## Background
Tissue research groups print living cells into culture plates. They now carry the plates between a laser printer, dispensers and a safety cabinet, and each move risks contamination. They need a laser-assisted bioprinter built into a class II safety cabinet, which finishes a plate without a hand inside.

## Goals
- Print by laser transfer from coated glass donor discs (30 and 15 mm), jet two inks, extrude a third at up to 6 bar and 50 °C, and pipette 20 µl.
- With the 30 mm donor, cover a patch at least 15 mm across in each well.
- Bring a well back to the same spot within ±0.05 mm.
- Carry 2 kg at the tool face.
- Protect user and sample as EN 12469 class II asks. Motion and laser stop when the front is opened.

## Constraints
- Six-well plates to ANSI/SLAS 1 (127.76 × 85.48 mm), Luer-lock barrels of 3 and 5 mL, tool face ISO 9409-1-31.5-4-M5, 27 inch monitor with VESA 100.
- Cabinet at most 1550 wide, 1050 deep and 2500 mm high; 2600 mm wide with its screen.
- Clear chamber, before equipment, at least 1150 × 600 × 600 mm. Work surface 800 to 1000 mm above the floor.
- At most 600 kg, movable on a laboratory floor.
- A user may lean on the front edge with 500 N.
- 230 V, 16 A and air at 6 bar come from a separate electronics cabinet. Connected load 2 kW.
- Surfaces stand wiping with disinfectant. Filters are changed on site.
- 20 machines a year. This is a premium product, but the volume can't pay for moulds or press dies.
- The maker is a laboratory equipment builder with a sheet-metal and machine shop. A few fitters build each machine by hand.

The designer's answer:

## The plate must turn over
Laser transfer needs optics on one side of the donor and the well on the other. Optics overhead would stand in the clean air: a 900 × 450 mm optical plate covers 46% of a 1300 × 670 mm chamber. So the laser sits in the stand and fires up through the deck, and the plate comes down on the donor with its wells facing down. Nozzles need the wells facing up. That decides how the plate is carried.

| Choice | Option | Verdict |
|---|---|---|
| Carrying | Gantry | Three open slides above the wells, and still rotary axes to turn the plate |
| | Four-axis arm | Can't turn the plate over |
| | Six-axis arm on the deck | Its foot, about 200 mm across, takes the space between the ports, and spills reach its joint |
| | **Six-axis arm hung from a bridge** | Deck stays free; cost: it stands in the downflow |
| Nozzles | All fixed at one height | Neighbours 61 to 63 mm apart foul the plate |
| | **Extruder fixed, the others on stages** | One tool is down at a time |

## Reach and joint torque
The shoulder axis J2 lies 250 mm above the deck. With the far middle well under the pipette or the right valve, the farthest tools, the wrist stands 378 to 385 mm from J2. Two links of 225 mm give 450.

The worst load is the arm stretched level with 2 kg at the flange, besides gripper and plate. Link masses are estimates. For J2: 9.81 × (4.5×0.11 + 4×0.225 + 2.5×0.34 + 1×0.45 + 0.8×0.57 + 2×0.515) = 41 N m.

| Axis | Needs, N m | Rated / peak, N m | Drive |
|---|---|---|---|
| J1 | 30 (2 kg m² at 15 rad/s²) | 45 / 90 | 400 W, strain wave 50:1 |
| J2 | 41 | 45 / 90 | same |
| J3 | 13 | 18 / 40 | 150 W, 50:1 |
| J4 | 2.4 | 5.7 / 10 | 85 W, 30:1 |
| J5 | 2.4 | 3.4 / 8 | 50 W, hypoid 45:1 |
| J6 | 1.0 (2 kg, 50 mm off axis) | 2.2 / 5 | 50 W, hypoid 32:1 |

Strain wave reducers are chosen for low backlash and a hollow centre, and each brings its crossed roller bearing. J2's brake holds 2.5 × 50 = 125 N m before losses, three times the load. J2 and J3 have buffered stops 2° past their ranges.

The bridge has two 30 × 50 × 3 tubes over 1020 mm. Under 29 kg they sag about 0.12 mm. They also tilt as the arm reaches out, so each station is taught in its own pose.

## Holding the plate
Two 8 mm fingers close with 40 N into V-ended slots in the holder, and catch pins lock in their grooves. The holder therefore hangs by form, not friction. Spring plungers push the plate against one wall of the nest.

## Laser port
A pedestal lifts the donor 32 mm above its port ring, into the upturned well, with 1 mm left to the well's floor. At that height the wrist, which the arm's pose tilts by about 9°, clears the deck by about 11 mm. With the 254 mm lens, one degree of mirror moves the spot 254 × 2 × π/180 = 8.9 mm. The pedestal's bore leaves 22 mm free, less the beam's width. The pedestal is 33 mm wide in a 35 mm well, so the arm can't shift the plate to widen the patch.

## Four tools over one plate
The extruder's needle hangs 40 mm below the sleeves and the raised valves' needles 21. With the extruder 0.3 mm above a well's floor, the plate's rim passes 1.8 mm under the valves. A valve goes down 40 mm and the pipette 60; the rim then clears the extruder by 6.5 and 3.5 mm. A valve head weighs about 0.35 kg, or 3.4 N, on a 10 N stage with a self-locking screw.

A jet of 10 mPa s ink at 11 m/s through the 0.10 × 0.25 mm orifice loses 32 × 0.01 × 0.00025 × 11 / 0.0001² = 88,000 Pa, or 0.9 bar, to viscosity. About 2 bar in all should drive it.

## Air with the front open and shut
Design flow is 0.40 m³/s: 70% returns through the supply filter and 30% leaves through the exhaust filter. Downflow is 0.28 / (1.30 × 0.67) = 0.32 m/s. Inflow with the sash raised 200 mm is 0.12 / (1.13 × 0.20) = 0.53 m/s.

A shut sash would starve the exhaust, so a damper then lets room air into the rear duct, ahead of both filters. It falls shut when unpowered.

The sash and its fittings weigh about 14.8 kg against two 7.0 kg counterweights. Two ropes run on each side, so one may break.

## Where people lean and push
A 35 × 35 × 2 tube under the sill spans 1160 mm. With its ends taken as free to turn, 500 N gives 58 MPa and 1.8 mm of sag. At the edge of its 4 mm weld vent the stress is about three times that, 174 MPa, still below 304's yield of about 205.

The screen swings 80° on a hollow 30 mm pivot. Its 23 mm bore passes a 20 × 10 mm video plug, whose diagonal is 22.4. A friction disc on the bracket, clamped by a disc spring below it, should hold 44 N m, or 56 N at the stop button.

## Pieces at 20 a year

| Family | Material | Process and what it asks |
|---|---|---|
| Five arm links | A356 | Sand cast; draft, 6 to 11 mm walls, milled seats |
| Arm covers, nozzle sleeves | PA12 | Powder sintered; no mould, free shape |
| Motor housings, shields | 6061 | Turned; bearing seat and stator or spigot in one chucking |
| Wrist fork, head, caps | 304 | Milled or turned; bare metal stands wiping with alcohol |
| Gripper housing, plate holder | 6061 | Milled |
| Liner, deck, posts | 304, 1.5 mm | Laser cut, folded where needed |
| Frame, bridge | 304 tube | Sawn, drilled in jigs, welded |
| Plenum | 5052, 3 mm | Laser, folded, welded |
| Port rings, pedestals | 316 | Turned |
| Console arms | S235 tube | Sawn, welded, powder coated |

Die casting would need a die for each link. The bridge is stainless under its paint because powder doesn't reach inside open tubes.

Bought: reducers, motors, brakes, bearings, wrist gears, laser, galvanometers, microscope, filters, blower, stages, valves and glass.

## Cables and stopping
Six cables run side by side through J1, five through J2 and J3, and three through J4. At J3 the bundle is 8.9 mm across in a bore of 10.5, and of 9.5 in the cable bush. A flat coil below J4 takes up its ±270°. The stop button and the sash switch lie in series. Either cuts the drives of the arm's axes, the gripper and the stages, sets the brakes, closes the laser shutter and vents the syringes. The blower runs on.

The gripper's motor shares the brakes' switched 24 V, because on the 24 V that stays on for the encoders it could still move with the front open. The brakes take 0.6 A; encoder boards, drivers' logic and gripper take 0.4 A together. The switched core therefore carries at most 0.6 + 0.4 = 1.0 A, no more than the bus's common return. Being self-locking, the gripper still holds the plate.

## Assembly and service
1. Weld the stand; fit electrics and aligned optics.
2. Set the welded shell on it.
3. Fit bridge, ceiling, supply filter and plenum, then ports, deck and heads.
4. Bring the finished arm in through the front and bolt it up.
5. Hang the sash, close roof and panels, add the console.

The exhaust filter lifts out under a roof lid. For the supply filter, its eight bolts and the lid's screws come out first; then three nuts on the roof raise the plenum 5 mm, and the filter slides out through a 1240 × 300 mm rear hatch.

## Check against the brief

| Target | Verdict |
|---|---|
| Cabinet 1550 × 1050 × 2500 | Met: 1388 × 921 × 2271 over latches and connectors |
| 2600 wide with screen | Met: 2323, about 2330 at most as it swings |
| Chamber at least 1150 × 600 × 600 | Met: 1300 × 670 × 699, under the diffuser |
| Work surface 800 to 1000 | Met: 880 |
| 600 kg, movable | Met by estimate: 455 kg, perhaps 510 once every piece is counted. Three of the four 250 kg castors could carry 600 |
| 2 kg at tool face | To be tested: J2 has only 10% in hand on estimated masses, and the stainless wrist may use most of it. The masses have to be taken from the model, and the wrist lightened if J2 needs over 45 N m |
| ±0.05 mm | To be tested; 0.05 mm at the far wells is 0.014° at J5, so the backlash of the wrist's gears has to be worked out |
| 15 mm patch | The port passes just under 22; to be tested in each well |
| Plate finished without a hand inside | Missed: six 15 mm patches take 6 × 177 = 1060 mm² of coating, and the bore bares 380 of one disc. The arm needs a rack of loaded pedestals and a rest for the plate, so that it can change donors itself; grip and deck space have to be worked out |
| All tools in all six wells | To be tested; corner wells at the pipette are tightest, and each pose has to be tried in the model first |
| Two inks jetted, 20 µl pipetted | Two valves and a 20 µl pipette are drawn; drops and volume to be tested |
| 6 bar, 50 °C | 6 bar just missed: the regulators are rated to 6 bar, but lose a little of the 6 bar supplied. Can the electronics cabinet deliver that little more, or will slightly under 6 do at the ink? 50 °C is to be tested |
| Class II | To be tested, with the arm in several poses |
| Stop on opening | Provided for arm axes, gripper, stages and laser; to be tested |
| 500 N on front edge | Met over the tube, with 174 of 205 MPa; the 1.5 mm sill sheet in front of it is to be calculated in bending, then tested |
| 2 kW | Missed with the chamber's socket fully loaded: (1.6 + 3 + 6) × 230 = 2438 W, before the arm. The socket needs a smaller breaker than 6 A, and the arm's share must be added up; then to be measured |
| Wiping | Bare stainless met for alcohol, but chlorine pits 304: which disinfectants will the buyer use? Paint, aluminium and sintered PA12 to be tested |
| Filters changed on site | Met: 1220 × 150 passes the 1240 × 300 hatch, and 610 × 508 the 660 × 558 roof opening |
| Both donor sizes; plate, Luer, tool face and VESA sizes | Met as drawn: seats for 30 and 15 mm discs, 127.76 × 85.48 plate, 3 and 5 mL barrels, 31.5-4-M5, VESA 100 |
| Premium cost | Not costed |

One hazard stays open: J1, J4, J5 and J6 have no hard stops, only the controller's limits, so a control fault could tear cables or, at J5, drive the gripper into the forearm. J5 needs a fixed stop; the others, which turn a full circle or more, need dragged stops or safety-rated limits.

I accept these trade-offs. The gripper limits J5 to ±120°. The screen has no tilt of its own. Donor discs are coated and seated by hand before the sash is shut.

I have yet to put the donor rack, the plate's rest, the smaller socket breaker and the missing stops or safety-rated limits into the model that follows, and I won't release it without them all.

design.py (build123d, millimetres) builds the pieces and their assembly, and ends with product, the parts list, where each made piece names the folder of its shop programs. Its other words: bodies: what moves as one, the first standing still; joins: how the copies of a body hold; joints: a tree, each at 0 in the pose drawn; stops: copies that meet at the end of a range; couples: gears, screws, belts and cables; cables: drawn only; order: each copy with the way it comes from, and how far; show: about six seconds of the product at work; yearly: how many are made in a year; spec: the ratings, loads, sizes and flows of such a product; drives: what moves each axis; tools: tool points with their payload; unit: two parts of one bought reducer or screw. Part 1 of 8:

FILE: design.py
"""Laser-assisted bioprinter in a class II safety cabinet, with a hanging six-axis arm."""

import functools
import math
from bisect import bisect
from contextlib import contextmanager
from itertools import accumulate, cycle
from types import SimpleNamespace as Sizes

from build123d import *


# ================================================================ Sizes
# ---------------------------------------------------------------- Cabinet
WIDTH, DEPTH, TOP, HEIGHT = 1376, 900, 2220, 2271
T = 1.5  # all cladding and the liner
POST_W, POST_D, SKIRT, SPLIT, SHADOW_GAP = 108, 110, 40, 733, 1
HALF = WIDTH / 2
INNER, OPENING = HALF - T, HALF - POST_W
TUBE, RAIL, TUBE_WALL = 50, 35, 2  # frame tubes
TUBE_X, TUBE_IN = INNER - TUBE / 2, INNER - TUBE
LEG_Y = (T + TUBE / 2, DEPTH - T - TUBE / 2)
CASTOR_H, CASTOR_PLATE, CASTOR_PITCH, FOOT_PLATE, FOOT_T = 82, 73, 58, 100, 6
LOW_Z, OPTICS_RAIL_Z, STAND_TOP_Z = 135, 405, SPLIT - TUBE / 2
BASE_WALL_Y, INNER_PANEL_Y, FOOT_RAIL_Y, FOOT_RAIL_Z = 330, 73, 186, (90, 175)
PANEL_SCREW_Y, CROSS_SCREW_X, TIE_Y = (218, 682), (-540, -180, 180, 540), (150, 750)
FLOOR_Z = LOW_Z + TUBE / 2
INLETS = [(-300, 36, 80), (-220, 36, 80), (-140, 36, 80), (-380, 36, 80)]  # mains, arm, control and data connectors: x, width, height
INLET_PANEL_Z, AIR_INLET_X = 270, -70

CHAMBER_W, CHAMBER_D, CHAMBER_H, DECK_Z = 1300, 670, 700, 880
LINER_X, FRONT_WALL_Y = CHAMBER_W / 2, 84
CHAMBER_FRONT = FRONT_WALL_Y + T
REAR_WALL_Y, CEILING_Z, PAN_Z, ROOF_Z = CHAMBER_FRONT + CHAMBER_D, DECK_Z + CHAMBER_H, SPLIT + TUBE, TOP - T
RAIL_X = INNER - RAIL / 2
WINDOW_Y, WINDOW_Z, WINDOW_LAP, GLASS_T, GLAZING_T = (215, 670), (886, 1440), 9, 6, 2
SILL_RAIL_Z, BRIDGE_RAIL_Z, CEILING_RAIL_Z, LATCH_RAIL_Z = 850.5, 1468, 1611, 2040
BLUE_Z, LATCH_Y, BLUE_SCREW_Y, LATCH = 1453, 124, 755, (18, 45, 6)
BLUE_SCREW_PITCH = 18  # both screws of a pair go into one rail
MULLION_Y = (WINDOW_Y[0] - WINDOW_LAP - 3 - RAIL / 2, WINDOW_Y[1] + WINDOW_LAP + 3 + RAIL / 2)
MULLION_Z = (SILL_RAIL_Z + RAIL / 2, BRIDGE_RAIL_Z - RAIL / 2)
SILL_TOP, SILL_R, SILL_BUTTON_X, SILL_BUTTON_Z, SILL_BUTTON_D = 846, 12, 527, 792, 30
SILL_BEAM_Y, WELD_VENT_D = 48, 4  # a tube from post to post under the sill's top, which bears the user's arms and the shut sash
HOOD_Z, HOOD_RETURN, HOOD_RAIL_Y, LAMP_RAIL_Y, PANEL_GAP = 1416, 48, 20, 31, 2
DECK_W, DECK_RIDGE_Y, DECK_LIP_Z, DECK_SCREW_Z, DECK_LEDGE = 383, 160, (847, 866), 853.5, 22
DECK_SEAM_Y, DECK_GAP = 370, 1  # three trays lie before the seam, one plate behind it
DECK_FLANGE, DECK_RIB, RIB_INSET = 15, (2, 30), 3  # turned down at the seam; the ribs run with the air
SLOT_W, SLOT_PITCH, GRILLE_Y, RETURN_Z, RETURN_GROUPS = 6, 11.5, (100, 225), (898, 926), ((0, 43), (-436, 27), (436, 27))
LASER_PORT, SCOPE_PORT, GAUGE_PORT = (-290, 470), (-60, 590), (-60, 470)
PORT_D, PORT_H, PORT_SEAT, BEAM_TUBE_D, BEAM_TUBE_WALL = 76, 7, (30, 4), 50, 3
PORT_BORE, PORT_GAP = (46, 14), 0.5  # bored in the beam tube; round the ring, so that the deck lifts off over it
DONOR_D, SMALL_DONOR_D, DONOR_T, PEDESTAL_H, PEDESTAL_LIP = 30, 15, 1, 32, 1.5
TWEEZER_NOTCH = (5, 3)  # width, depth
GAUGE_D, GAUGE_L = 24, 110
DECK_POST_D, DECK_POST_Y, PORT_RAIL_Y = 20, (CHAMBER_FRONT + TUBE / 2, DECK_SEAM_Y, 720), 530  # a post under each end of each rib, over a rail
PAN_RAILS = (DECK_POST_Y[0], BASE_WALL_Y + T + TUBE / 2, PORT_RAIL_Y, DECK_POST_Y[2], LEG_Y[1])  # the second shuts the laser's bay above the base wall
STIFFENER_Z = (1275, CEILING_Z + 7)  # rails behind the rear wall: above the heads, and behind the ceiling's seal
DRAIN_AT, DRAIN_D, DAM = (480, 230), 15, (3, 20)  # the dam keeps a spill off the glands
DUCT_Y = 820
DUCT_WAYS = {"probe": (60, 6), "earth": (150, 6), "arm": (200, 13), "air": (300, 6), "heads": (360, 6), "socket": (500, 8), "blower": (550, 6), "damper": (600, 6)}  # in the pan: x, cable
CLIP_X, CLIP_Z = 617, (1020, 1240)  # two screws near the rear wall's right edge
CLIP_LANES, RISER_X = (DUCT_Y - 4, DUCT_Y + 4), 634  # they hold the blower's and the damper's cables, which rise beside the supply filter's way out

SASH_W, SASH_H, SASH_Y, SASH_Z, SASH_PAD, SASH_OPEN = 1150, 730, 70, 1400, 3, 200
SASH_TOP, SASH_TRAVEL = SASH_Z + SASH_H, SASH_Z - SILL_TOP - SASH_PAD
GUIDE_DEPTH, GUIDE_WALL, GUIDE_FLANGE, GUIDE_TOP = 14, 5, 15, 2110
CLAMP_BAR, ROPE_X, ROPE_Y, PULLEY_D, PULLEY_W, PULLEY_RIM, AXLE_D = (1120, 22, 25), 550, 57, 84, 10, 3, 8
PULLEY_Z = ROOF_Z - 1 - PULLEY_RIM - PULLEY_D / 2  # so close under the roof that no rope can leave its groove
ROPE_PITCH, GROOVE_PITCH, GROOVE_W = 7, 4.4, 2.4  # two ropes a side, of which either carries the sash
SASH_BOLT_X, SASH_BOLT_DROP, GLASS_HOLE = (-440, -150, 150, 440), 26, 16  # EN 12150: each hole may stray 3 from its bush, and keeps three thicknesses from the edge
GLASS_BUSH, GLASS_WASHER = (9.8, 24, 1.5), (22, 2)  # the bush: shank, flange and its thickness
SASH_BOLT_Z = SASH_TOP - SASH_BOLT_DROP
SASH_BAR_TOP = SASH_BOLT_Z + CLAMP_BAR[2] / 2
PULL, PULL_WALL, PULL_LIP = (1100, 18, 26), 2.5, 10  # along the sash's lower edge
WEIGHT_D, WEIGHT_L, WEIGHT_Z, WEIGHT_TUBE, ROPE_TERMINAL_H = 50, 455, 1100, (54, 1.5, 1020), 14
BUFFER_D, BUFFER_L, BUFFER_X = 15, 14, 480
OPENING_TOP, WIPER, AXLE_FOOT = 1525, (2 * (OPENING - GUIDE_DEPTH), 11, 10), (16, 40, 4)  # behind the hood
LAMP, LAMP_X, LAMP_FACE = (520, 24, 22), 280, (19, 16)  # its face begins behind the rail, and looks down into the chamber at 45 degrees

SUPPLY_FILTER, EXHAUST_FILTER, FILTER_FRAME, FILTER_Y = (1220, 610, 150), (610, 508, 150), 20, CHAMBER_FRONT + CHAMBER_D / 2
EXHAUST_X, BLOWER_X, COLLAR_D, COLLAR_T, TIE_ROD_L, TIE_ROD_OUT, PLENUM_T = -210, 290, 315, 2, 180, 9, 3
PLENUM_INSET, PLENUM_TOE = 14, 10  # its walls stand so far inside the supply filter's edge, and their feet reach so far past the bolts
SHIM, WASHER = (20, 2), (17, 3)  # between the liner and what is lowered between the liners
CEILING_X, CEILING_D = LINER_X - SHIM[1], CHAMBER_D - 2 * SHIM[1]
SEAT_TUBE, SEAT_TIES, SEAT_HOLES, CEILING_SEAL = (25, 50, 2), (420, 220), (8, 16), (3, 8)  # the frame under the supply filter: its bolts' pitch, their holes and the key's
SEAT_X, SEAT_D, SEAT_TOP = CEILING_X - SEAT_TUBE[0] / 2, CEILING_D - SEAT_TUBE[0], CEILING_Z + SEAT_TUBE[1]
SEAT_Y = [FILTER_Y + side * SEAT_D / 2 for side in (-1, 1)]
ROOF_LEDGE, ROOF_SCREW_PITCH, SEAL_WASHER_T, DOME_NUT_DEPTH = (20, 8), 240, 1.5, 7
COVER_SEAL, COVER_SEAL_W = (5, 3.5), 20  # gaskets of hatch and lid, as cut and as squeezed: 1 N on each mm of their length
HATCH, HATCH_Z, HATCH_T, HATCH_BAYS = (1240, 300), 1772, 2, (12, 3)  # in the back, level with the supply filter; spaces between its screws
LID, LID_PLATE_T, LID_BAYS, LID_TIES = (660, 558), 5, (6, 5), (15, 220, 260)  # in the roof, over the exhaust filter; its rods: off the filter, pitch along and across
PLENUM_Z, LID_Z = SEAT_TOP + T + SUPPLY_FILTER[2], TOP + COVER_SEAL[1]
PLENUM_TOP = LID_Z - EXHAUST_FILTER[2]
LIFT_RODS = [(-578, FILTER_Y), (560, FILTER_Y - 250), (560, FILTER_Y + 250)]  # their nuts, on the roof, raise the plenum
DAMPER_HOLE = 4.8  # ISO 273 coarse for M4: the damper's far screws stand 600 apart
DAMPER, DAMPER_XY, DAMPER_FLANGE, DAMPER_MOTOR, INTAKE_SLOTS = (600, 100, 110), (200, 800), (20, 8), (60, 70, 80), (52, 8)  # under the roof, over the rear duct
IMPELLER_D, IMPELLER_H, BLOWER_INLET_D, BLOWER_MOTOR, BLOWER_DROP = 310, 130, 206, (102, 62), 200
BLOWER_GLAND, DIFFUSER_SLOTS, COLLAR_SEAM = (480, 620), (5, 28), 0.2

BRIDGE_TUBE, BRIDGE_X, BRIDGE_HALF, BEAM_PITCH, MOUNT_PLATE, WALL_PAD = (30, 50, 3), 510, 125, 160, (240, 230, 15), (90, 70, 6)
WALL_SCREW_DROP = 9  # below the middle of their rail
PAD_HOLE = 9  # leaves the two weldments 1.5 each way
BRIDGE_REACH = LINER_X - SHIM[1] - WALL_PAD[2] - BRIDGE_X
ENTRY_PLATE, ENTRY_BLOCK, ENTRY_AT = (146, 84), (120, 56, 10), (175, 1355)
CONDUIT_D, PROBE_AT, WALL_SOCKET_AT = 22, (-370, 1440), (500, 990)
WALL_SOCKET, SOCKET_CUTOUT, SOCKET_PITCH, SOCKET_DEPTH = (50, 4), 44, 38, 30  # a flange socket for CEE 7/3: flange, cut-out, screws, and its body behind the wall
HEAD_BOX, HEAD_BOX_AT, STORE_BOX, STORE_BOX_AT, BOX_R = (250, 290, 60), (330, 1150), (237, 340, 130), (-436, 1130), 25
HEAD_FACE_T = 3
STORE_SLOT, STORE_SLOT_AT, LUG, LUG_SCREWS = (150, 48), (36, -8), (12, 20, 200), (-80, 80)
STORE_SEAM, STORE_LUG, STORE_LUG_PITCH, STORE_SCREW_PITCH = 36, (12, 52, 30), 250, 16  # four screws straddle the seam at each lug
SERVICE_COVER, SERVICE_AT, SERVICE_SCREW_PITCH = (410, 246), (-26, 1130), (192, 220)
SERVICE_WAY = (350, 186)  # behind the cover, to the cables in the rear duct
HEAD_X, HEAD_Z, PIPETTE_X, PIPETTE_L, AIR_FITTING_Z = (240, 303, 366), 1000, 427, 215, 1272
VALVE_TIP, EXTRUDER_TIP = 21, 40  # below the sleeves: with the extruder on a well's floor, the plate just clears the raised valves
JET = (0.1, 0.25, 0.8)  # the valves' orifice, its length, and the bore that feeds it: 2 bar shoot an ink of 10 mPa s at 11 m/s
PIPETTE_Z = HEAD_Z + PIPETTE_L  # its tip is level with the sleeves' undersides
VALVE_TRAVEL, PIPETTE_TRAVEL = 40, 60  # each goes down on a stage until the plate passes under the extruder's needle
STAGE, STAGE_END, STAGE_MOTOR, STAGE_OFFSET = (22, 18), (10, 17), (20, 32), 22  # behind the face, beside each slot: width and depth, its end blocks, its motor
STAGE_RAIL, STAGE_PLAY = (6, 10, 3), 0.05  # neck, head, and the height of base, neck and head each
RIB, RIB_Z, RIB_SCREW_PITCH, RIB_PLAY, YOKE_T = (12, 36), (90, -21), 22, 0.5, 3  # reaches through the face; its height on sleeve and pipette holder
SLEEVE_W, SLEEVE_D, SLEEVE_BACK, SLEEVE_H, SHORT_H, TALL_H = 58, 68, 10, 160, 68, 125
SLEEVE_NOTCH = (20, 2, 36)  # low in each side, at the rear: depth, from, to
LEAD_CHANNEL, RIB_SPIGOT = 5, (8, 4)  # for a moving head's lead, through its rib; the spigot centres the rib in the yoke and keeps the lead off its edge
SYRINGE_Y, JACKET_D, THUMB_Z, TALL_THUMB_Z = -50, 24, 12, 40
SHORT_SYRINGE, LONG_SYRINGE = (15, 68), (11, 73)  # dispensing barrels of 5 and 3 mL: outside, length
LUER_D, LUER_L, LUER_HUB_D, LUER_COLLAR_D = 4, 8, 7.6, 10.4  # ISO 80369-7: cone, its engagement, the female hub, the lock collar
VALVE_D, VALVE_TOP, STEM_D = 15, 15, 8
SHORT_SYRINGE_Z, LONG_SYRINGE_Z = VALVE_TOP - 1.5, TALL_H + 6 - LONG_SYRINGE[1]  # of their tips
HEAD_BOARD_INLETS, HEAD_BOARD_PITCH = (28, -10), 28  # of its sockets
HEAD_BOARD, HEAD_BOARD_AT, MANIFOLD, MANIFOLD_AT = (110, 70), (330, 1085), (130, 70, 34), (320, 1200)
KEYPAD, KEYPAD_Z, KEYPAD_BOARD, BEZEL_W = (74, 298), 1266, (46, 150), 4
KEYS_Z, DISPLAY_Z, DISPLAY_D, KEY_SWITCH_Z, KEY_D = (25, 0, -25, -50, -75), 112, 50, -116, 20

# ---------------------------------------------------------------- Optics in the base, all
OPTICS_PLATE, OPTICS_Y, OPTICS_RAIL_Y, OPTICS_POST, BEAM_H = (900, 450, 12), 610, (420, 800), (40, 20), 75
OPTICS_Z = OPTICS_RAIL_Z + TUBE / 2 + OPTICS_POST[1] + OPTICS_PLATE[2]
LASER, LASER_X, BEAM_Y, FOLD_X, MIRROR_GAP = (300, 120, 100), 250, 740, -400, 14
SCANNER, GALVO_D, GALVO_L, GALVO_NOSE, LENS_D = (66, 56, 100), 22, 40, 17, 56
SCOPE_D, SCOPE_L, CAMERA, SCOPE_POST_Y, SCOPE_CLAMP, OPTICS_WAY_X = 36, 210, (44, 44, 47), 60, (48, 255, 280), 60
SCOPE_TOP = DECK_Z - 3 - OPTICS_Z

# ---------------------------------------------------------------- Console
BRACKET_Y, BRACKET_Z, BRACKET_T, SHELF_H, PIVOT_X = (17, 79), (775, 899), 14, 49, HALF + 50
PIVOT_Y = sum(BRACKET_Y) / 2
PIVOT_D, PIVOT_BORE, BOSS_D, BOSS_H, CONSOLE_SWING = 30, 23, 44, 34, 80  # the bore passes an HDMI plug of 20 x 10
BUSH_D, BUSH_L, BUSH_FLANGE = 34, 15, (42, 2)
STOP_R, STOP_PIN, STOP_GROOVE, STOP_COLLAR, NUT_PLATE_T = 24, (8, 24), 10, (60, 18), 12
FRICTION_T, PIVOT_SHIM_T, DISC_SPRING, PIVOT_WASHER_T = 2, 1, (31, 63, 1.8, 2.4), 4  # the spring: bore, outside, thickness, height as fitted
PIVOT_NUT, PIVOT_THREAD = (47, 10), (1.5, 16)  # outside and height; pitch and length
SPRING_Z = BRACKET_Z[1] - SHELF_H - BUSH_FLANGE[1] - PIVOT_SHIM_T - DISC_SPRING[3]
PIVOT_END = SPRING_Z - PIVOT_THREAD[1]
CONSOLE_WAY = (PIVOT_Y, BRACKET_Z[0] + 31)  # the cables pass post and bracket here, and rise through the pivot
WAY_BORE, WAY_D, WAY_CLEAR, LINER_OUT = 21, 24, 25, 2  # nylon lines their way: its bore, its seat in the bracket, the holes behind, its reach below the pivot
NYLON_PRESS, NYLON_SLIT = 0.2, 0.4  # on diameter, more than tube and drill scatter; the liners are slit, and go in after the plugs have passed
CONSOLE_TUBE, CONSOLE_ELBOW, CONSOLE_POST_X, RISER_H, CONSOLE_BAR_T = (50, 30, 3), (765, 450), 1138, 115, 6  # behind the screen
MONITOR, MONITOR_X, MONITOR_Y, MONITOR_Z = (613, 356, 45), 832, 100, 1016
PANEL_W, PANEL_Z, PANEL_KNEE, PANEL_TOP, PANEL_LEAN, PANEL_BOX = 184, 950, 1456, 1526, 30, (170, 446, 45)
STACK_D, STACK_Z, STACK_BASE_H, STACK_LENS_H, STOP_Z, PANEL_GROMMET_Z = 52, 1418, 62, 41, 1014, (1290, 1314)

# ---------------------------------------------------------------- Arm: axes and links
ARM_Y, ARM_Z = 450, 1450  # J1 and the mounting face
J2_DROP, UPPER_ARM, SIDE_OFFSET, FOREARM, FLANGE = 320, 225, 35, 225, 65
J1_POSE, J2_POSE, J3_POSE, J5_POSE = -90, 114, -114, 90
SEAM = 2  # between two links; the seal's black rim fills it
NECK_TOP, J2_FACE = 150, 104  # shoulder's faces, from where J1 crosses J2
J3_FACE, J4_FACE = 92, 56  # elbow's faces, from where J3 crosses J4
WRIST_FACE = 55  # forearm's lower face, above J5
BASE_H = J2_DROP - NECK_TOP - SEAM
FOREARM_TOP = FOREARM - J4_FACE - SEAM
LEAD_IN = 0.5  # chamfer of bores and spigots
ZERO_MARK, ZERO_MARK_DEPTH = 12, 1.5  # a cast notch at each seam

BASE_R, BASE_TOP_R, BASE_WALL, BASE_FLOOR = 68, 73, 11, 20
EAR_CIRCLE, EAR_R, EAR_H, EAR_ANGLES = 168, 15, 24, (270, 30, 150)
BUTTRESS_H = 72
BASE_DOWEL, BASE_DOWEL_R, BASE_DOWEL_ANGLES, BASE_DOWEL_OUT = (6, 16), 70, (18, 162), 6
BASE_DOWEL_DEPTH, BASE_SLOT = BASE_DOWEL_OUT + 2, 2  # in the foot; the second dowel may stray so far along its slot
INLET_W, INLET_Y, INLET_Z = 84, 90, 24  # the box at the rear that takes the connector
PLUG_Z, PLUG_W, PLUG_H, PLUG_PITCH, PLUG_SEAT = 92, 40, 80, (32, 92), (46, 106, 6)

# Rows of a loft: place along it, y0, y1, x0, x1, fullness, height of the parting
SHOULDER_ROWS = [(0, -68, 68, -68, 68, 2, 0), (40, -71, 69, -73, 69, 2.1, 0), (90, -74, 70, -77, 70, 2.2, 0), (149, -74, 68, -76, 71, 2.3, 0), (226, -74, 66, -76, 71, 2.3, 0)]
SHOULDER_R, J2_R, SHOULDER_WALL = 76, 67, 8
BULGE_X, BULGE_Z, BULGE_R, BULGE_END = 48, 15, 33, 46
SHOULDER_LEAN, ELBOW_LEAN = 24, 18  # of the front covers
SHOULDER_RIM = Plane(Pos(0, -40, 8) * Rot(90 + SHOULDER_LEAN, 0, 0))
# Ovals of a cover: height over the rim, middle u and v, half width, reach up, reach down, fullness up and down
SHOULDER_OVALS = [(0, -1, -25, 71, 116, 67, 1.9, 2.3), (4, -1, -25, 71, 116, 67, 1.9, 2.3), (22, 1, -35, 57, 90, 47, 1.9, 2.6), (31, 3, -45, 45, 82, 27, 1.9, 3)]
BUMP_OVALS = [(0, 48, 9, 35, 37, 35, 2, 2), (4.5, 48, 9, 35, 37, 35, 2, 2), (21, 48, 11, 30, 31, 30, 2, 2), (31.5, 47, 13, 21, 22, 22, 2, 2)]
SHOULDER_COVER_SCREWS = [(-2, 76), (-42, -66), (40, -66)]
RIM_DEPTH, RIM_WIDTH, RIM_BOSS_R = 14, 12, 8
COVER_WALL, COVER_SEAT, COVER_RECESS, COVER_FOOT = 3, 4, 11, 8
POCKET_H, POCKET_FLARE, POCKET_RUN, POCKET_MOUTH = 30, 8, 20, 20  # a screw's pocket widens upward, and toward the rim
GASKET_T, GASKET = 2, 1.4  # as cut, and as the covers' feet leave it

J3_R, ARM_FRONT, ARM_BACK, ARM_WALL, ARM_INSET = 51, 27, 52, 8, 3
J3_STEP = SIDE_OFFSET + J3_FACE - J2_FACE  # J3's seam lies this far behind J2's
ARM_COVER_H, ARM_CAP_R, ARM_CAP_H = 13, 52, 29
ARM_COVER_SCREWS = [(-38, 41), (-38, -41), (85, 49), (85, -49), (165, 43), (165, -43), (268, 0)]

ELBOW_ROWS = [(0, -54, 54, -54, 54, 2, 0), (30, -57, 56, -55, 56, 2.2, 0), (90, -57, 56, -56, 57, 2.8, 0), (136, -52, 50, -51, 56, 3.2, 0), (152, -44, 42, -40, 50, 3.2, 0)]
ELBOW_BARREL_ROWS = [(0, -51, 51, -51, 51, 2, 0), (22, -70, 51, -51, 51, 2.1, 0), (48, -88, 50, -50, 50, 2.6, 0), (80, -86, 44, -44, 44, 2.6, 0)]
ELBOW_WALL = 7
ELBOW_RIM = Plane(Pos(0, -40, 24) * Rot(90 - ELBOW_LEAN, 0, 0))
ELBOW_OVALS = [(0, 0, 5, 54, 71, 80, 2.3, 2), (4, 0, 5, 54, 71, 80, 2.3, 2), (14, -1, 2, 44, 61, 68, 2.2, 2), (21, -2, 0, 33, 50, 55, 2.1, 2)]
ELBOW_COVER_SCREWS = [(-33, 44), (41, -14)]
ELBOW_SIDE = Plane((61, 16, 28), x_dir=(0, 1, 0), z_dir=(1, 0, 0))
SIDE_OVALS = [(0, 0, 0, 33, 63, 66, 2.6, 2.4), (4, 0, 0, 33, 63, 66, 2.6, 2.4), (14, 0, 0, 28, 56, 58, 2.6, 2.4), (19, 0, 0, 20, 45, 46, 2.6, 2.4)]
SIDE_COVER_SCREWS = [(14, 44), (-20, -22)]

FOREARM_ROWS = [(0, -54, 54, -54, 54, 2, 0), (32, -58, 58, -56, 56, 2.3, 0), (70, -56, 56, -51, 51, 3, 0), (112, -52, 52, -43, 43, 4.5, 0)]
FOREARM_WALL, FOREARM_FLOOR = 6, 14
SCOOP_R, SCOOP_Y, SCOOP_LEAN = 75, -28, 18  # room for the flange at the end of J5's range
USER_SCREW_X, USER_SCREW_Z, USER_BOSS_R, USER_BOSS_Y = 22, 68, 7, -41
USER_RIB, USER_RIB_AT = (5.5, 1.5, 36), (-35, 72)  # fades from each boss into the scoop: two radii and length; y and z of its root
FOREARM_DOTS, DOT_D, DOT_DEPTH = [(0, 54, 161), (-34, 43, 74), (34, 43, 74)], 3, 3  # blind holes round the ports
PORT_PAD_Y, PORT_PAD_Z, PORT_PAD_SIZE = 57, 103, (44, 72)
USER_PORTS = [(-15, 0), (15, 0), (0, -7), (0, -24)]
USER_SOCKET_Z = 17

WRIST_WINDOWS = [(92, 48, 14, 5), (60, 59, 8, 6.5)]  # in the forearm's floor: width, depth, radius, y

# ---------------------------------------------------------------- Arm: drive cartridges, all
# z = 0 is the face of the link that carries the motor; the output points to -z.
LARGE = Sizes(name="Large", flange_d=110, flange_h=16, race_d=84, output_h=25, spline_d=90, spline_h=20, flex_d=64, wave_h=11, tube_d=17, tube_bore=15,
              shaft_bore=19, bearing=(25, 37, 7, 28.8), lip=2, case_d=88, stator_d=70, stator_h=36, rotor_d=40, brake_d=66, brake_h=14,
              seal_d=122, rim_d=132, web=12, web_hole=44, bush_bore=13, flange_screw=(4, 25, 100), output_screw=(6, 20, 64), tie_screw=(4, 70, 79), brake_screw=(3, 16, 58),
              disc_d=52, disc_t=3, counter_t=2, flats=23, stop_pin=6, stop_d=10, stop_depth=5)
SMALL = Sizes(name="Small", flange_d=80, flange_h=10, race_d=58, output_h=17, spline_d=65, spline_h=10, flex_d=44, wave_h=7, tube_d=12, tube_bore=10.5,
              shaft_bore=13, bearing=(17, 26, 5, 19.9), lip=1.5, case_d=64, stator_d=50, stator_h=17, rotor_d=29, brake_d=50, brake_h=9,
              seal_d=92, rim_d=100, web=8, web_hole=32, bush_bore=9.5, flange_screw=(3, 16, 72), output_screw=(4, 16, 44), tie_screw=(3, 40, 57), brake_screw=(2.5, 12, 43),
              disc_d=36, disc_t=2.5, counter_t=1.5, flats=15.6, stop_pin=5, stop_d=8, stop_depth=4)
SHORT = Sizes(**{**vars(SMALL), "name": "Short", "stator_h": 12, "tie_screw": (3, 35, 57)})  # J4: the harness leaves J3's tube above its board
for drive in (LARGE, SMALL, SHORT):
    drive.front_bearing = drive.spline_h + drive.lip
    drive.cavity = drive.front_bearing + drive.bearing[2]
    drive.stator = drive.cavity + drive.lip
    drive.shield = drive.stator + drive.stator_h + drive.lip
    drive.brake = drive.shield + drive.bearing[2] + drive.lip
    drive.encoder = drive.brake + drive.brake_h
    drive.tail, drive.pilot_d = drive.encoder + 4.5, drive.flex_d + 6
    drive.web_face, drive.relief_floor = -drive.output_h - drive.web, -drive.flange_h - drive.flange_screw[0] - 2
RATIOS = {"J1": 50, "J2": 50, "J3": 50, "J4": 30, "J5": 45, "J6": 32}
SWING = {"J1": 180, "J2": 125, "J3": 138, "J4": 270, "J5": 120, "J6": 270}  # each way; the bare wrist goes to 133 on one side, but this gripper meets the forearm at 124, so J5 has 120 both ways
OVERRUN, STOP_PLAY = 2, 0.5  # degrees from the controller's limit to the buffered stop; width of its groove over the buffer
PILOT_PLAY, PRESS, PIN_PRESS, BEARING_FIT = 0.04, 0.02, 0.015, 0.01  # on diameter
BOND_PLAY = 0.02  # a journal that no press can back slides into its ring, and retaining compound fills this play
SEAL_H, AIR_GAP, LANE_CIRCLE, RUBBER_PRESS = 6, 0.5, 5.7, 0.4
SPIGOT_L, SPIGOT_PLAY = 2, 0.02  # centres the motor in the circular spline
LEAD_ANGLE, LEAD_WAY_D = 112, 10  # the stator's lead and its plug leave along the axis, through the end shield
BOARD_T, ENCODER_D, ENCODER_BORE, ENCODER_CIRCLE, ENCODER_RING_D, SPACER_H = 1.6, 52, 19, 43, 34, 5
SENSOR_H, SENSOR_GAP, TRACK_T = 0.9, 0.4, 1.2  # the readers on the board, their air gap, and the ring's magnetic face
TRACK_R = (15.3, 11.7)  # master and nonius track: 32 pairs of 1.5 mm poles and 31 pairs of 1.2 mm poles
RING_TOP = SPACER_H - SENSOR_H - SENSOR_GAP
BOARD_PLUGS = (30, 150, 270)  # angles of the sockets: bus in, bus out, brake
MOTOR_PLUG, PLUG_OUT, PLUG_PAST = (9, 14), 3, 20  # outside the stator, and past the encoder
BACKUP_CELL = (16, 16, 54)
BRAKE_SPIGOT_L, BRAKE_LIFT, DOWEL_D, DOWEL_L = 1, 0.05, 4, 12  # the released disc runs so far from either face

# ---------------------------------------------------------------- Wrist and gripper
FORK_PLATE, FORK_PLATE_Z, FORK_BRIDGE_Z, FORK_NOTCH_Y = (102, 84, 14), 47, 51, -27
CHEEK_R, CHEEK_IN, CHEEK_OUT, CHEEK_POCKET_D, CHEEK_FLOOR = 30, 18.5, 44, 47, 24.5
FORK_SCREW_PITCH, CAP_T, CAP_SCREW_R = (80, 70), 2.5, 26.5
FORK_DOWELS, WRIST_GASKET_T = [(-44, -25), (44, -25)], 0.5
FORK_TOP = WRIST_FACE - WRIST_GASKET_T
CAP_SPIGOT, CAP_GROOVE = 4, (CHEEK_POCKET_D / 2 - 0.75, -2.7, -1.3)  # root, from, to, for an O-ring 45 x 1
PINION_X, PINION_Y, PINION_D, PINION_TIP, PINION_SEAT = 30, 10, 10, 11, 25
PINION_SPACER_H, PINION_NUT, PINION_SHIM_T, OUTER_SPACER_BORE = 13, (14.5, 4), 0.5, 15.5
CROWN_D, CROWN_X, CROWN_W = 45, 32, 7.5
CROWN_HUB, CROWN_CIRCLE, CROWN_DOWEL, CROWN_PLAY = (24, 6.5), 18.5, (3, 10), 0.02  # the shaft's flange, to which the gear is screwed
CROWN_DOWEL_ANGLE, CROWN_SLOT = 45, 0.6  # the dowel may stray so far along its radial slot in the gear
LOOP_D, LOOP_GLAND, LOOP_HOLE, LOOP_PLUG = 8, (12, 14, 7.5), 12.5, (12, 28)  # the gripper's cable; its gland: thread, body, drop; its plug
SERVO_D, SERVO_L, SERVO_EAR, SERVO_EAR_ANGLE, SERVO_FLANGE, SERVO_SPIGOT, SERVO_SHAFT, SERVO_FLAT = 30, 76, 19, 110, 4, 2, 5, 2
HEAD_D, HEAD_FLAT, HEAD_TOP, HEAD_LOW, NOSE_D, NOSE_END, GEAR_ROOM_D = 50, 18, 18, -19, 35, -56, 20
HEAD_GROOVE, NOSE_SEAL = (23.4, 28.6, 1.2), (17, 24, 4)  # inside, outside and depth, for an O-ring 24 x 2; the flange's lip seal
NOSE_SEAT = NOSE_END + NOSE_SEAL[2]
FLANGE_D, FLANGE_T, FLANGE_CIRCLE, FLANGE_RECESS, FLANGE_DOWEL = 40, 8, 31.5, 20, 5  # ISO 9409-1-31.5-4-M5
MITRE_BORE, MITRE_HUB_D, MITRE_IN, MITRE_OUT, GEAR_PIN_D, GEAR_PIN_Z = 8, 14, 5.5, 13, 2, 11
CROSS_PIN_D, CROSS_PIN_X, FLANGE_SPACER_H = 4, -13.5, 26
B6800, B6801, B6802 = (10, 19, 5, 12.9), (12, 21, 5, 14.9), (15, 24, 5, 17.9)  # bore, outside, width, inner ring
PINION_TOP = PINION_SEAT + 2 * B6800[2] + PINION_SPACER_H  # of its upper bearing
GRIPPER, GRIPPER_POCKET, GRIPPER_FLOOR, LID_T = (124, 52, 48), (112, 42, 10), 12, 6
HAND, HAND_PINION_R, JAW_X, JAW_H, CARRIER_T = (76, 30, 24), 4, 20, 5, 5
FINGER_X, FINGER_Y, FINGER_D, FINGER_L, FINGER_STROKE = 44, 8, 8, 33, 4
WELL_PLATE, WELL_D, WELL_PITCH, WELL_FLOOR = (127.76, 85.48, 20), 35, 39, 2.5  # ANSI/SLAS 1, six wells
PLATE_FLANGE = (1.3, 2.41)  # ANSI/SLAS 3, the short flange: width, height
HOLDER, HOLDER_Z, HOLDER_BAR, HOLDER_LEDGE = (140, 114, 12), 60, 22, 3
NEST, NEST_RELIEF_D = (128.4, 86.2), 5  # takes the largest ANSI/SLAS 1 plate, with any corner radius
HOLDER_SLOT, CATCH_D, CATCH_DEPTH, CATCH_Y = 20, 3, 1.2, 10  # a pin in the holder catches in each finger's groove
SLOT_PLAY, SLOT_R = 0.4, 2.2  # of the fingers' slots
PLUNGER, PLUNGER_X, PLUNGER_OUT = (5, 18), 24, 1.2  # its nose stands out so far against a plate of nominal size
GRIPPER_SEAMS, GRIPPER_SEAM = (14, 34), (1, 0.4)  # the second runs down both sides
LID_HOLES, LID_HOLE_DEPTH = [(-18, 4), (-14, 2), (-22, 2)], 3  # in the middle of the gripper's front: y, diameter
GRIPPER_SIDE_HOLES = [(y, z) for y in (-19, 19) for z in (8, 38)]
SOCKET_Y, SOCKET_Z, SOCKET_D = -12, 22, 10

# ================================================================ Modelling helpers
X, Y, Z = Vector(1, 0, 0), Vector(0, 1, 0), Vector(0, 0, 1)
CUT = Mode.SUBTRACT
UP_FROM = (Align.CENTER, Align.CENTER, Align.MIN)
SIDES = (-1, 1)
PITCH = {2.5: 0.45, 3: 0.5, 4: 0.7, 5: 0.8, 6: 1, 8: 1.25, 10: 1.5, 12: 1.75}
CLEARANCE = {2.5: 2.9, 3: 3.4, 4: 4.5, 5: 5.5, 6: 6.6, 8: 9, 10: 11}
CAP_HEAD = {2.5: 4.5, 3: 5.5, 4: 7, 5: 8.5, 6: 10, 8: 13, 10: 16}  # ISO 4762
BUTTON_HEAD = {2.5: 4.7, 3: 5.7, 4: 7.6, 5: 9.5, 6: 10.5}  # ISO 7380
CLINCH = {3: (4.2, 6.3, 1.5), 4: (5.4, 7.9, 2), 6: (8.7, 11, 4)}  # self-clinching nuts: hole, body, height
BLIND_NUT = (6.35, 7.9, 9, 7)  # M4, self-clinching, with a closed end: hole, body, height, thread
RIVET_NUT = {4: (6, 8, 5), 6: (9, 11, 7)}  # hole, length as set, thread
NUT_NAME = {3: "Small", 4: "Medium", 6: "Large"}
PIECES = {}


def title(function):
    return function.__name__[5:].replace("_", " ").capitalize()


def made(material, finish, **more):
    """Lists a piece that the shop makes."""
    def listed(function):
        PIECES[title(function)] = {"folder": function.__name__[5:], "material": material, "finish": finish, **more}
        return function
    return listed


def bought(what, finish=None, material=None, grams=None, **more):
    """Lists a piece that is bought."""
    def listed(function):
        facts = {"bought": what, "finish": finish, "material": material, "grams": grams, **more}
        PIECES[title(function)] = {key: value for key, value in facts.items() if value is not None}
        return function
    return listed


def facing(point, way):
    """A place whose z points along way."""
    return Plane(Vector(point), z_dir=Vector(way)).location


def polar(r, angle):
    return r * math.cos(math.radians(angle)), r * math.sin(math.radians(angle))


def bolt_circle(d, count, start=0):
    return [polar(d / 2, start + 360 * k / count) for k in range(count)]


def about(size, middle=0):
    return middle - size / 2, middle + size / 2


def corners(w, h, x=0, y=0):
    return [(x + i * w / 2, y + j * h / 2) for i in SIDES for j in SIDES]


def block(x, y, z, mode=Mode.ADD):
    """A box between the given pairs of coordinates."""
    with Locations((min(x), min(y), min(z))):
        Box(*(abs(b - a) for a, b in (x, y, z)), align=Align.MIN, mode=mode)


def rod(d, z0, z1, *places, mode=Mode.ADD):
    """A cylinder along z of each place."""
    with Locations(*(places or [(0, 0)])), Locations((0, 0, min(z0, z1))):
        Cylinder(d / 2, abs(z1 - z0), align=UP_FROM, mode=mode)


def bore(d, z0, z1, *places):
    rod(d, z0, z1, *places, mode=CUT)


def turned(profile, at=Location(), mode=Mode.ADD):
    """Revolves (radius, z) points about z of at. A third number chamfers that corner."""
    points = []
    for before, point, after in zip(profile[-1:] + profile, profile, profile[1:] + profile[:1]):
        here = Vector(point[0], 0, point[1])
        ends = [Vector(p[0], 0, p[1]) for p in (before, after)]
        points += [here + (end - here).normalized() * point[2] for end in ends] if len(point) > 2 else [here]
    add(at * Solid.revolve(Face(Wire.make_polygon(points)), 360, Axis.Z), mode=mode)


def ring(d0, d1, z0, z1, at=Location(), mode=Mode.ADD):
    turned([(d0 / 2, z0), (d1 / 2, z0), (d1 / 2, z1), (d0 / 2, z1)], at, mode)


def rounded_edges(points, radii):
    """Lines through the points, with an arc at each inner corner."""
    edges, start = [], points[0]
    for before, corner, after, r in zip(points, points[1:], points[2:], radii):
        a, b = (before - corner).normalized(), (after - corner).normalized()
        half = math.radians(a.get_angle(b)) / 2
        reach = r / math.tan(half)
        edges.append(Edge.make_line(start, corner + a * reach))
        edges.append(Edge.make_three_point_arc(corner + a * reach, corner + (a + b).normalized() * (r / math.sin(half) - r), corner + b * reach))
        start = corner + b * reach
    return edges + [Edge.make_line(start, points[-1])]


def folded(points, t, radii=None):
    """The section of a folded sheet: the metal lies left of the line. Inside radii are one thickness, if none are given."""
    line = [Vector(*p) for p in points]
    ways = [(b - a).normalized() for a, b in zip(line, line[1:])]
    lefts = [Z.cross(w) for w in ways]
    other = [p + (m + n) * (t / (1 + m.dot(n))) for p, m, n in zip(line, lefts[:1] + lefts, lefts + lefts[-1:])]
    radii = radii or [t] * (len(line) - 2)
    turns_left = [a.cross(b).Z > 0 for a, b in zip(ways, ways[1:])]
    one = rounded_edges(line, [r + t * left for r, left in zip(radii, turns_left)])
    two = rounded_edges(other, [r + t * (not left) for r, left in zip(radii, turns_left)])
    return Face(Wire([*one, Edge.make_line(line[-1], other[-1]), *two[::-1], Edge.make_line(other[0], line[0])]))


def stadium(r0, r1, length, z=0):
    """Two circles on the x axis and their tangents."""
    lean = math.degrees(math.acos((r0 - r1) / length))
    a, b = (Vector(*polar(r0, s * lean), z) for s in (1, -1))
    c, d = (Vector(length, 0, z) + Vector(*polar(r1, s * lean)) for s in (-1, 1))
    return Wire([Edge.make_three_point_arc(a, (-r0, 0, z), b), Edge.make_line(b, c), Edge.make_three_point_arc(c, (length + r1, 0, z), d), Edge.make_line(d, a)])


def oval(row, inset=0, lift=0):
    """One outline of a cover."""
    z, u, v, half, up, down, *fullness = row
    points = []
    for k in range(24):
        c, s = polar(1, 15 * k + 7.5)
        n, reach = (fullness[0], up) if s > 0 else (fullness[1], down)
        r = (abs(c) ** n + abs(s) ** n) ** (-1 / n)
        points.append(Vector(u + (half - inset) * r * c, v + (reach - inset) * r * s, z + lift))
    return Wire([Edge.make_spline(points, periodic=True, parameters=list(range(25)))])


def crown(rows, wall=0):
    """A cover's body through its ovals; with a wall, the room under it."""
    if not wall:
        return Solid.make_loft([oval(row) for row in rows], ruled=True)
    lifts = [-1] + [-wall / 2] * (len(rows) - 2) + [-wall]
    return Solid.make_loft([oval(row, wall, lift) for row, lift in zip(rows, lifts)], ruled=True)


# Screws: each pattern stands once; both pieces that it joins take their holes from it.
def screws(kind, d, length, grip, points, way, frame=Location()):
    """points: under the heads. way: out of the work. grip: what lies between head and thread."""
    return Sizes(kind=kind, d=d, length=length, grip=grip, at=[frame * facing(p, way) for p in points])


def seen_from(place, pattern):
    return [place.inverse() * at for at in pattern.at]


def clear(*patterns, place=Location()):
    for s in patterns:
        bore(CLEARANCE[s.d], -s.grip - 1, 1, *seen_from(place, s))


def counterbore(s, height, place=Location()):
    bore(math.ceil(CAP_HEAD[s.d] + 1), 0, height, *seen_from(place, s))


def tap(*patterns, place=Location()):
    """The thread runs two pitches past the tip, and its drill two more."""
    for s in patterns:
        p = PITCH[s.d]
        with Locations(*seen_from(place, s)):
            turned([(0, 1 - s.grip), (s.d / 2, 1 - s.grip), (s.d / 2, -s.length - 2 * p), ((s.d - p) / 2, -s.length - 2 * p), ((s.d - p) / 2, -s.length - 4 * p), (0, -s.length - 4 * p)], mode=CUT)


def clinch_holes(*patterns, place=Location()):
    for s in patterns:
        bore(CLINCH[s.d][0], -s.grip - 4, 1 - s.grip, *seen_from(place, s))


def screwed_in(d, pitch, length, male=True):
    """The thread on a bought piece's axis, from z = 0 down."""
    return [{"male": male, "d": d, "pitch": pitch, "from": (0, 0, 0), "to": (0, 0, -length)}]


def insert_holes(s, place):
    """For brass heat-set inserts."""
    bore(s.d + 1, -s.length - 1.5, 1 - s.grip, *seen_from(place, s))


def threads(*patterns, place=Location()):
    """The tapped holes of a bought piece."""
    return [{"male": False, "d": s.d, "pitch": PITCH[s.d], "from": tuple((at * Pos(0, 0, -s.grip)).position), "to": tuple((at * Pos(0, 0, -s.length - 2 * PITCH[s.d])).position)}
            for s in patterns for at in seen_from(place, s)]


# Sculpted bodies: a loft through rows of sizes
def section(x, y0, y1, z0, z1, n, mid, slope, side):
    """The outline across X at x: y0 to y1 wide at height mid, z0 to z1 high. n: 2 an ellipse, 3 full, 6 nearly square; (above, below) if they differ. Both halves lean in from mid by slope, the draft."""
    y, half, edges = (y0 + y1) / 2, (y1 - y0) / 2, []
    for high, power in zip((z1 - mid, z0 - mid), n if isinstance(n, tuple) else (n, n)):
        if abs(high) < 1e-6:
            edges.append(Edge.make_line((x, y1, mid), (x, y0, mid)))
            continue
        lean = min(slope * abs(high), 0.6 * half)
        turns = [k * math.pi / 400 for k in range(401)]
        rise = [abs(math.sin(t)) ** (2 / power) if 0 < k < 400 else 0 for k, t in enumerate(turns)]
        fine = [Vector(x, y + (half - lean * r) * math.copysign(abs(math.cos(t)) ** (2 / power), math.cos(t)), mid + high * r) for t, r in zip(turns, rise)]
        run = [0, *accumulate((b - a).length for a, b in zip(fine, fine[1:]))]
        spots = [(bisect(run, s := run[-1] * k / 12) - 1, s) for k in range(1, 12)]
        points = [fine[0], *(fine[i] + (fine[i + 1] - fine[i]) * ((s - run[i]) / (run[i + 1] - run[i])) for i, s in spots), fine[-1]]
        ways = [Vector(0, -lean, way * high).normalized() * (run[-1] / 12) for way in (1, -1)]
        edges.append(Edge.make_spline(points, ways, parameters=list(range(13)), scale=False))
    return Wire([edges[side < 0], Edge.make_line((x, y0, mid), (x, y1, mid))] if side else edges)


def rounded(s, depth, how):
    """Rows that close the end s over depth: a "dome", a barrel about "y" or "z" (which narrows at its tip, for draft), or "flat" with an edge of that radius."""
    x, y0, y1, z0, z1, n, mid = s
    y, out = (y0 + y1) / 2, []
    for f in (0.12, 0.2, 0.3, 0.4, 0.5, 0.6, 0.7, 0.8, 0.87, 0.93, 0.97, 0.99, 1):
        fy, fz = {"dome": (f, f), "y": (1, f), "z": (f, 1 - (1 - f) ** 4 * 1.3), "flat": (1, 1)}[how]
        edge = abs(depth) * (1 - f) * (how == "flat")
        out.append((x + depth * (1 - math.sqrt(1 - f * f)), y + (y0 - y) * fy + edge, y + (y1 - y) * fy - edge, mid + (z0 - mid) * fz + edge, mid + (z1 - mid) * fz - edge, n, mid))
    return out


def even(rows):
    """Rows at even steps, on curves that pass through the given ones and never overshoot them: a loft through uneven sections bulges."""
    flat = [(*r[:5], *(r[5] if isinstance(r[5], tuple) else (r[5], r[5])), r[6]) for r in rows]
    steps = [math.hypot(b[0] - a[0], max(abs(v - u) for u, v in zip(a[1:5], b[1:5]))) for a, b in zip(flat, flat[1:])]
    rates = [[(v - u) / h for u, v in zip(a, b)] for a, b, h in zip(flat, flat[1:], steps)]
    slopes = [rates[0], *([2 * p * q / (p + q) if p * q > 0 else 0 for p, q in zip(a, b)] for a, b in zip(rates, rates[1:])), rates[-1]]
    out, count = [], min(max(round(sum(steps) / 15), 20), 40)
    for i in range(count):
        s, k = i * sum(steps) / (count - 1), 0
        while k < len(steps) - 1 and s > steps[k]:
            s, k = s - steps[k], k + 1
        t, h = s / steps[k], steps[k]
        r = [(1 + 2 * t) * (1 - t) ** 2 * a + t * (1 - t) ** 2 * h * p + t * t * (3 - 2 * t) * b + t * t * (t - 1) * h * q for a, b, p, q in zip(flat[k], flat[k + 1], slopes[k], slopes[k + 1])]
        out.append((*r[:5], (r[5], r[6]), r[7]))
    return out

def laid(rows, wall, start, end, past):
    rows = [(*r[:5], r[5] if len(r) > 5 else 2.5, r[6] if len(r) > 6 else (r[3] + r[4]) / 2) for r in rows]
    if wall:
        slope = lambda k, i: (rows[min(k + 1, len(rows) - 1)][i] - rows[max(k - 1, 0)][i]) / (rows[min(k + 1, len(rows) - 1)][0] - rows[max(k - 1, 0)][0])
        rows = [(r[0], *(r[i] + wall * math.hypot(1, slope(k, i)) * (1 if i % 2 else -1) for i in range(1, 5)), *r[5:]) for k, r in enumerate(rows)]
    for way, how in ((1, start), (-1, end)):
        first, rest = (rows[0], rows[1:]) if way > 0 else (rows[-1], rows[-2::-1])
        first = (first[0] + way * (wall if how else -past * bool(wall)), *first[1:])
        rows = ((rounded(first, way * max(how[0] - wall, 1), how[1]) if how else [first]) + rest)[::way]
    return even(rows)


def lofted(rows, wall=0.0, start=None, end=None, side=0, past=1.0, draft=1.5, at=Plane.XY):
    """A smooth solid along X through rows (x, y0, y1, z0, z1, n, mid); n and mid may be left off; mid = z0 (a flat bottom) is for solid bodies with square or dome ends only.
    start, end: (depth, "dome", "y", "z" or "flat") closes that end inside the first or last x, round or with an edge radius, and the next row lies further in than depth; None cuts it square and leaves it open.
    With wall: the room inside, which runs past an open end. side: 1 or -1 gives only what lies above or below mid; a room then reaches 1 past it, so that a half shell is the one less the other. at: where X, Y and Z lie."""
    rows = [(*r[:6], r[6] - side * bool(wall)) for r in laid(rows, wall, start, end, past)]
    near = [(rows[max(k - 1, 0)], rows[min(k + 1, len(rows) - 1)]) for k in range(len(rows))]
    steep = [min(math.hypot(1, max(abs(b[1] - a[1]), abs(b[2] - a[2])) / (b[0] - a[0])), 4) for a, b in near]
    return Solid.make_loft([at * section(*r, math.tan(math.radians(draft)) * s, side) for r, s in zip(rows, steep)])


# ================================================================ Arm: frames
BASE_AT = Pos(0, ARM_Y, ARM_Z - BASE_H)
SHOULDER_AT = Pos(0, ARM_Y, ARM_Z - J2_DROP)
SWUNG = SHOULDER_AT * Rot(0, J2_POSE, 0)
UPPER_ARM_AT = SWUNG * Plane((0, J2_FACE + SEAM, 0), x_dir=-Z, z_dir=Y).location
ELBOW_AT = SWUNG * Pos(0, SIDE_OFFSET, -UPPER_ARM) * Rot(0, J3_POSE, 0)
FOREARM_AT = ELBOW_AT * Pos(0, 0, -FOREARM)
HEAD_AT = FOREARM_AT * Rot(-J5_POSE, 0, 0)
TOOL_AT = HEAD_AT * Pos(0, 0, -FLANGE) * Rot(180, 0, 0)

NECK_LOFT = Plane((0, 0, NECK_TOP), x_dir=-Z, z_dir=X)
ELBOW_LOFT = Plane((0, 0, -J4_FACE), x_dir=Z, z_dir=X)
BARREL_LOFT = Plane((0, J3_FACE, 0), x_dir=-Y, z_dir=X)
FOREARM_LOFT = Plane((0, 0, FOREARM_TOP), x_dir=-Z, z_dir=Y)
ALONG_Y = Rot(-90, 0, 0)
ALONG_X = Rot(0, 90, 0)
SEATS = {  # where each cartridge's z = 0 lies, in the frames of the two links that it joins
    "J1": (Location(), Pos(0, 0, NECK_TOP + SEAM) * Rot(0, 0, 30)),
    "J2": (Pos(0, J2_FACE, 0) * Rot(90, 0, 0), Pos(0, 0, -SEAM) * Rot(180, 0, 0)),
    "J3": (Pos(0, J3_FACE, 0) * Rot(90, 0, 0), Pos(UPPER_ARM, 0, J3_STEP - SEAM) * Rot(180, 0, 0)),
    "J4": (Pos(0, 0, -J4_FACE) * Rot(0, 0, 180), Pos(0, 0, FOREARM_TOP + SEAM)),
}
SCOOP_AT = Pos(0, SCOOP_Y, WRIST_FACE) * Rot(SCOOP_LEAN, 0, 0) * Pos(0, -SCOOP_R, 0)

# ================================================================ Arm: screws, each in the frame of its link
for drive in (LARGE, SMALL, SHORT):
    (d, length, circle), (d2, length2, circle2), (d3, length3, circle3) = drive.flange_screw, drive.output_screw, drive.tie_screw
    drive.flange_screws = screws("Cap", d, length, drive.flange_h, [(*p, -drive.flange_h) for p in bolt_circle(circle, 8, 22.5)], -Z)
    drive.output_screws = screws("Cap", d2, length2, drive.web, [(*p, drive.web_face) for p in bolt_circle(circle2, 6)], -Z)
    drive.tie_screws = screws("Cap", d3, length3, drive.brake - drive.spline_h, [(*p, drive.brake) for p in bolt_circle(circle3, 4, 45)], Z)
    (d4, length4, circle4), board = drive.brake_screw, SPACER_H + BOARD_T
    drive.brake_screws = screws("Cap", d4, length4, drive.brake_h - d4 - 0.2, [(*p, drive.encoder - d4 - 0.2) for p in bolt_circle(circle4, 3, 30)], Z)
    drive.board_screws = screws("Cap", 3, 12, board, [(*p, drive.encoder + board) for p in bolt_circle(ENCODER_CIRCLE, 3, 90)], Z)
    drive.dowel = Pos(*polar(circle2 / 2, 30), -drive.output_h - DOWEL_L / 2)
    drive.stop = Pos(circle / 2, 0, -drive.flange_h)


def cover_screws(points, rim):
    return screws("Cap", 4, 12, COVER_SEAT + GASKET, [(*p, COVER_SEAT + GASKET) for p in points], Z, rim.location)


ARM_RIM = Plane.XY.offset(ARM_BACK)
S_SHOULDER = cover_screws(SHOULDER_COVER_SCREWS, SHOULDER_RIM)
S_UPPER_ARM = cover_screws(ARM_COVER_SCREWS, ARM_RIM)
S_ELBOW = cover_screws(ELBOW_COVER_SCREWS, ELBOW_RIM)
S_ELBOW_SIDE = cover_screws(SIDE_COVER_SCREWS, ELBOW_SIDE)
S_BASE = screws("Cap", 8, 35, EAR_H - 1, [(*polar(EAR_CIRCLE / 2, a), BASE_H - EAR_H + 1) for a in EAR_ANGLES], -Z)
BASE_DOWELS = [polar(BASE_DOWEL_R, angle) for angle in BASE_DOWEL_ANGLES]
S_PLUG = screws("Cap", 4, 10, 4, [(x, INLET_Y + 4, z) for x, z in corners(*PLUG_PITCH, 0, PLUG_Z)], Y)
S_FORK = screws("Cap", 4, 16, WRIST_FACE - FORK_PLATE_Z, [(*p, FORK_PLATE_Z) for p in corners(*FORK_SCREW_PITCH)], -Z)
S_USER = screws("Cap", 4, 6, 0, [(side * USER_SCREW_X, USER_BOSS_Y, USER_SCREW_Z) for side in SIDES], -Y)
SERVO_AT = [Pos(side * PINION_X, PINION_Y, FORK_TOP) * Rot(0, 0, 90 + side * (SERVO_EAR_ANGLE - 90)) for side in SIDES]
S_SERVO = [screws("Cap", 3, 8, SERVO_FLANGE, [(side * SERVO_EAR, 0, SERVO_FLANGE) for side in SIDES], Z, at) for at in SERVO_AT]
CHEEK_AT = [Rot(0, side * 90, 0) for side in SIDES]  # z points out of the cheek
S_CAP = [screws("Button", 2.5, 8, CAP_T, [(*p, CHEEK_OUT + CAP_T) for p in bolt_circle(2 * CAP_SCREW_R, 2, 45)], Z, at) for at in CHEEK_AT]
S_CROWN = screws("Cap", 3, 10, CROWN_W - 3.2, [(*p, CROWN_X + CROWN_W - 3.2) for p in bolt_circle(CROWN_CIRCLE, 4)], Z)
CROWN_DOWEL_AT, CROWN_JACKS = Pos(*polar(CROWN_CIRCLE / 2, CROWN_DOWEL_ANGLE), CROWN_X - 6), bolt_circle(CROWN_CIRCLE, 2, 135)
S_TOOL = screws("Cap", 5, 12, GRIPPER_FLOOR - 5.5, [(*p, GRIPPER_FLOOR - 5.5) for p in bolt_circle(FLANGE_CIRCLE, 4, 45)], Z)
S_HAND = screws("Cap", 4, 20, GRIPPER_FLOOR, [(side * 30, 0, 0) for side in SIDES], -Z)
S_LID = screws("Cap", 3, 8, LID_T - 3.2, [(*p, GRIPPER[2] + LID_T - 3.2) for p in corners(GRIPPER[0] - 10, GRIPPER[1] - 10)], Z)
JAW_Z = GRIPPER_FLOOR + HAND[2]
S_JAW = screws("Button", 3, 8, CARRIER_T, [(0, side * 7, JAW_H + CARRIER_T) for side in SIDES], Z)
ACCESS_PLUGS = [Pos(x, y, 4.5 - math.sqrt(SHOULDER_R ** 2 - x * x)) * Rot(180, 0, 0) for x, y in bolt_circle(LARGE.output_screw[2], 6, 30)[:3]]
USER_PORTS_AT = [facing((x, PORT_PAD_Y, PORT_PAD_Z + z), Y) for x, z in USER_PORTS]
USER_SOCKET_AT = facing((0, PORT_PAD_Y, PORT_PAD_Z + USER_SOCKET_Z), Y)
TOOL_DOWEL = Pos(0, FLANGE_CIRCLE / 2, -4)
WRIST_GLAND = (0, -12)
WRIST_PLUGS = [Pos(side * 6, 28, WRIST_FACE + 50) for side in SIDES]  # 48 V and bus; they come out with the wrist
BACKUP_CELL_AT = BASE_AT * Pos(INLET_W / 2 - BASE_WALL, INLET_Y - BASE_WALL - 15, PLUG_Z)  # behind the arm's socket


# ================================================================ Arm: outer bodies of the castings
def trim(plane, offset=0):
    """Takes away all that lies beyond the plane."""
    with Locations(plane.offset(offset).location):
        Box(600, 600, 300, align=UP_FROM, mode=CUT)


def rim_boss(plane, row, depth):
    """The raised rim on which a cover lies."""
    add(plane * Solid.make_loft([oval(row, 2, -depth), oval(row, -0.5, -row[0])], ruled=True))


def zero_marks(*points):
    """Notches in the edge of a seam, on the link's left side."""
    for point in points:
        extrude(Plane(Vector(point) + X * ZERO_MARK_DEPTH, z_dir=-X) * Face.make_rect(ZERO_MARK, ZERO_MARK), 2 * ZERO_MARK_DEPTH, taper=-30, mode=CUT)


@functools.cache
def base_skin():
    with BuildPart() as part:
        Cone(BASE_R, BASE_TOP_R, BASE_H, align=UP_FROM)
        for angle in EAR_ANGLES:
            with Locations(Rot(0, 0, angle)):
                add(Solid.make_loft([stadium(2 * EAR_R, EAR_R, EAR_CIRCLE / 4, BASE_H - EAR_H), stadium(2 * EAR_R + 1, EAR_R + 1, EAR_CIRCLE / 4, BASE_H)], ruled=True).moved(Pos(EAR_CIRCLE / 4, 0, 0)))
        with BuildSketch(Plane.XY.offset(BASE_H - BUTTRESS_H)):  # buttress of the front ear
            with Locations((0, -BASE_R + 16)):
                RectangleRounded(40, 16, 4)
        with BuildSketch(Plane.XY.offset(BASE_H)):
            with Locations((0, -EAR_CIRCLE / 2 + 4)):
                RectangleRounded(48, 2 * EAR_R + 14, 4)
        loft()
        for z, grow in ((INLET_Z, 0), (BASE_H, 3)):  # connector box
            with BuildSketch(Plane.XY.offset(z)):
                with Locations((0, INLET_Y / 2 + 10)):
                    RectangleRounded(INLET_W + 2 * grow, INLET_Y - 17 + 2 * grow, 12)
        loft()
    return part.part
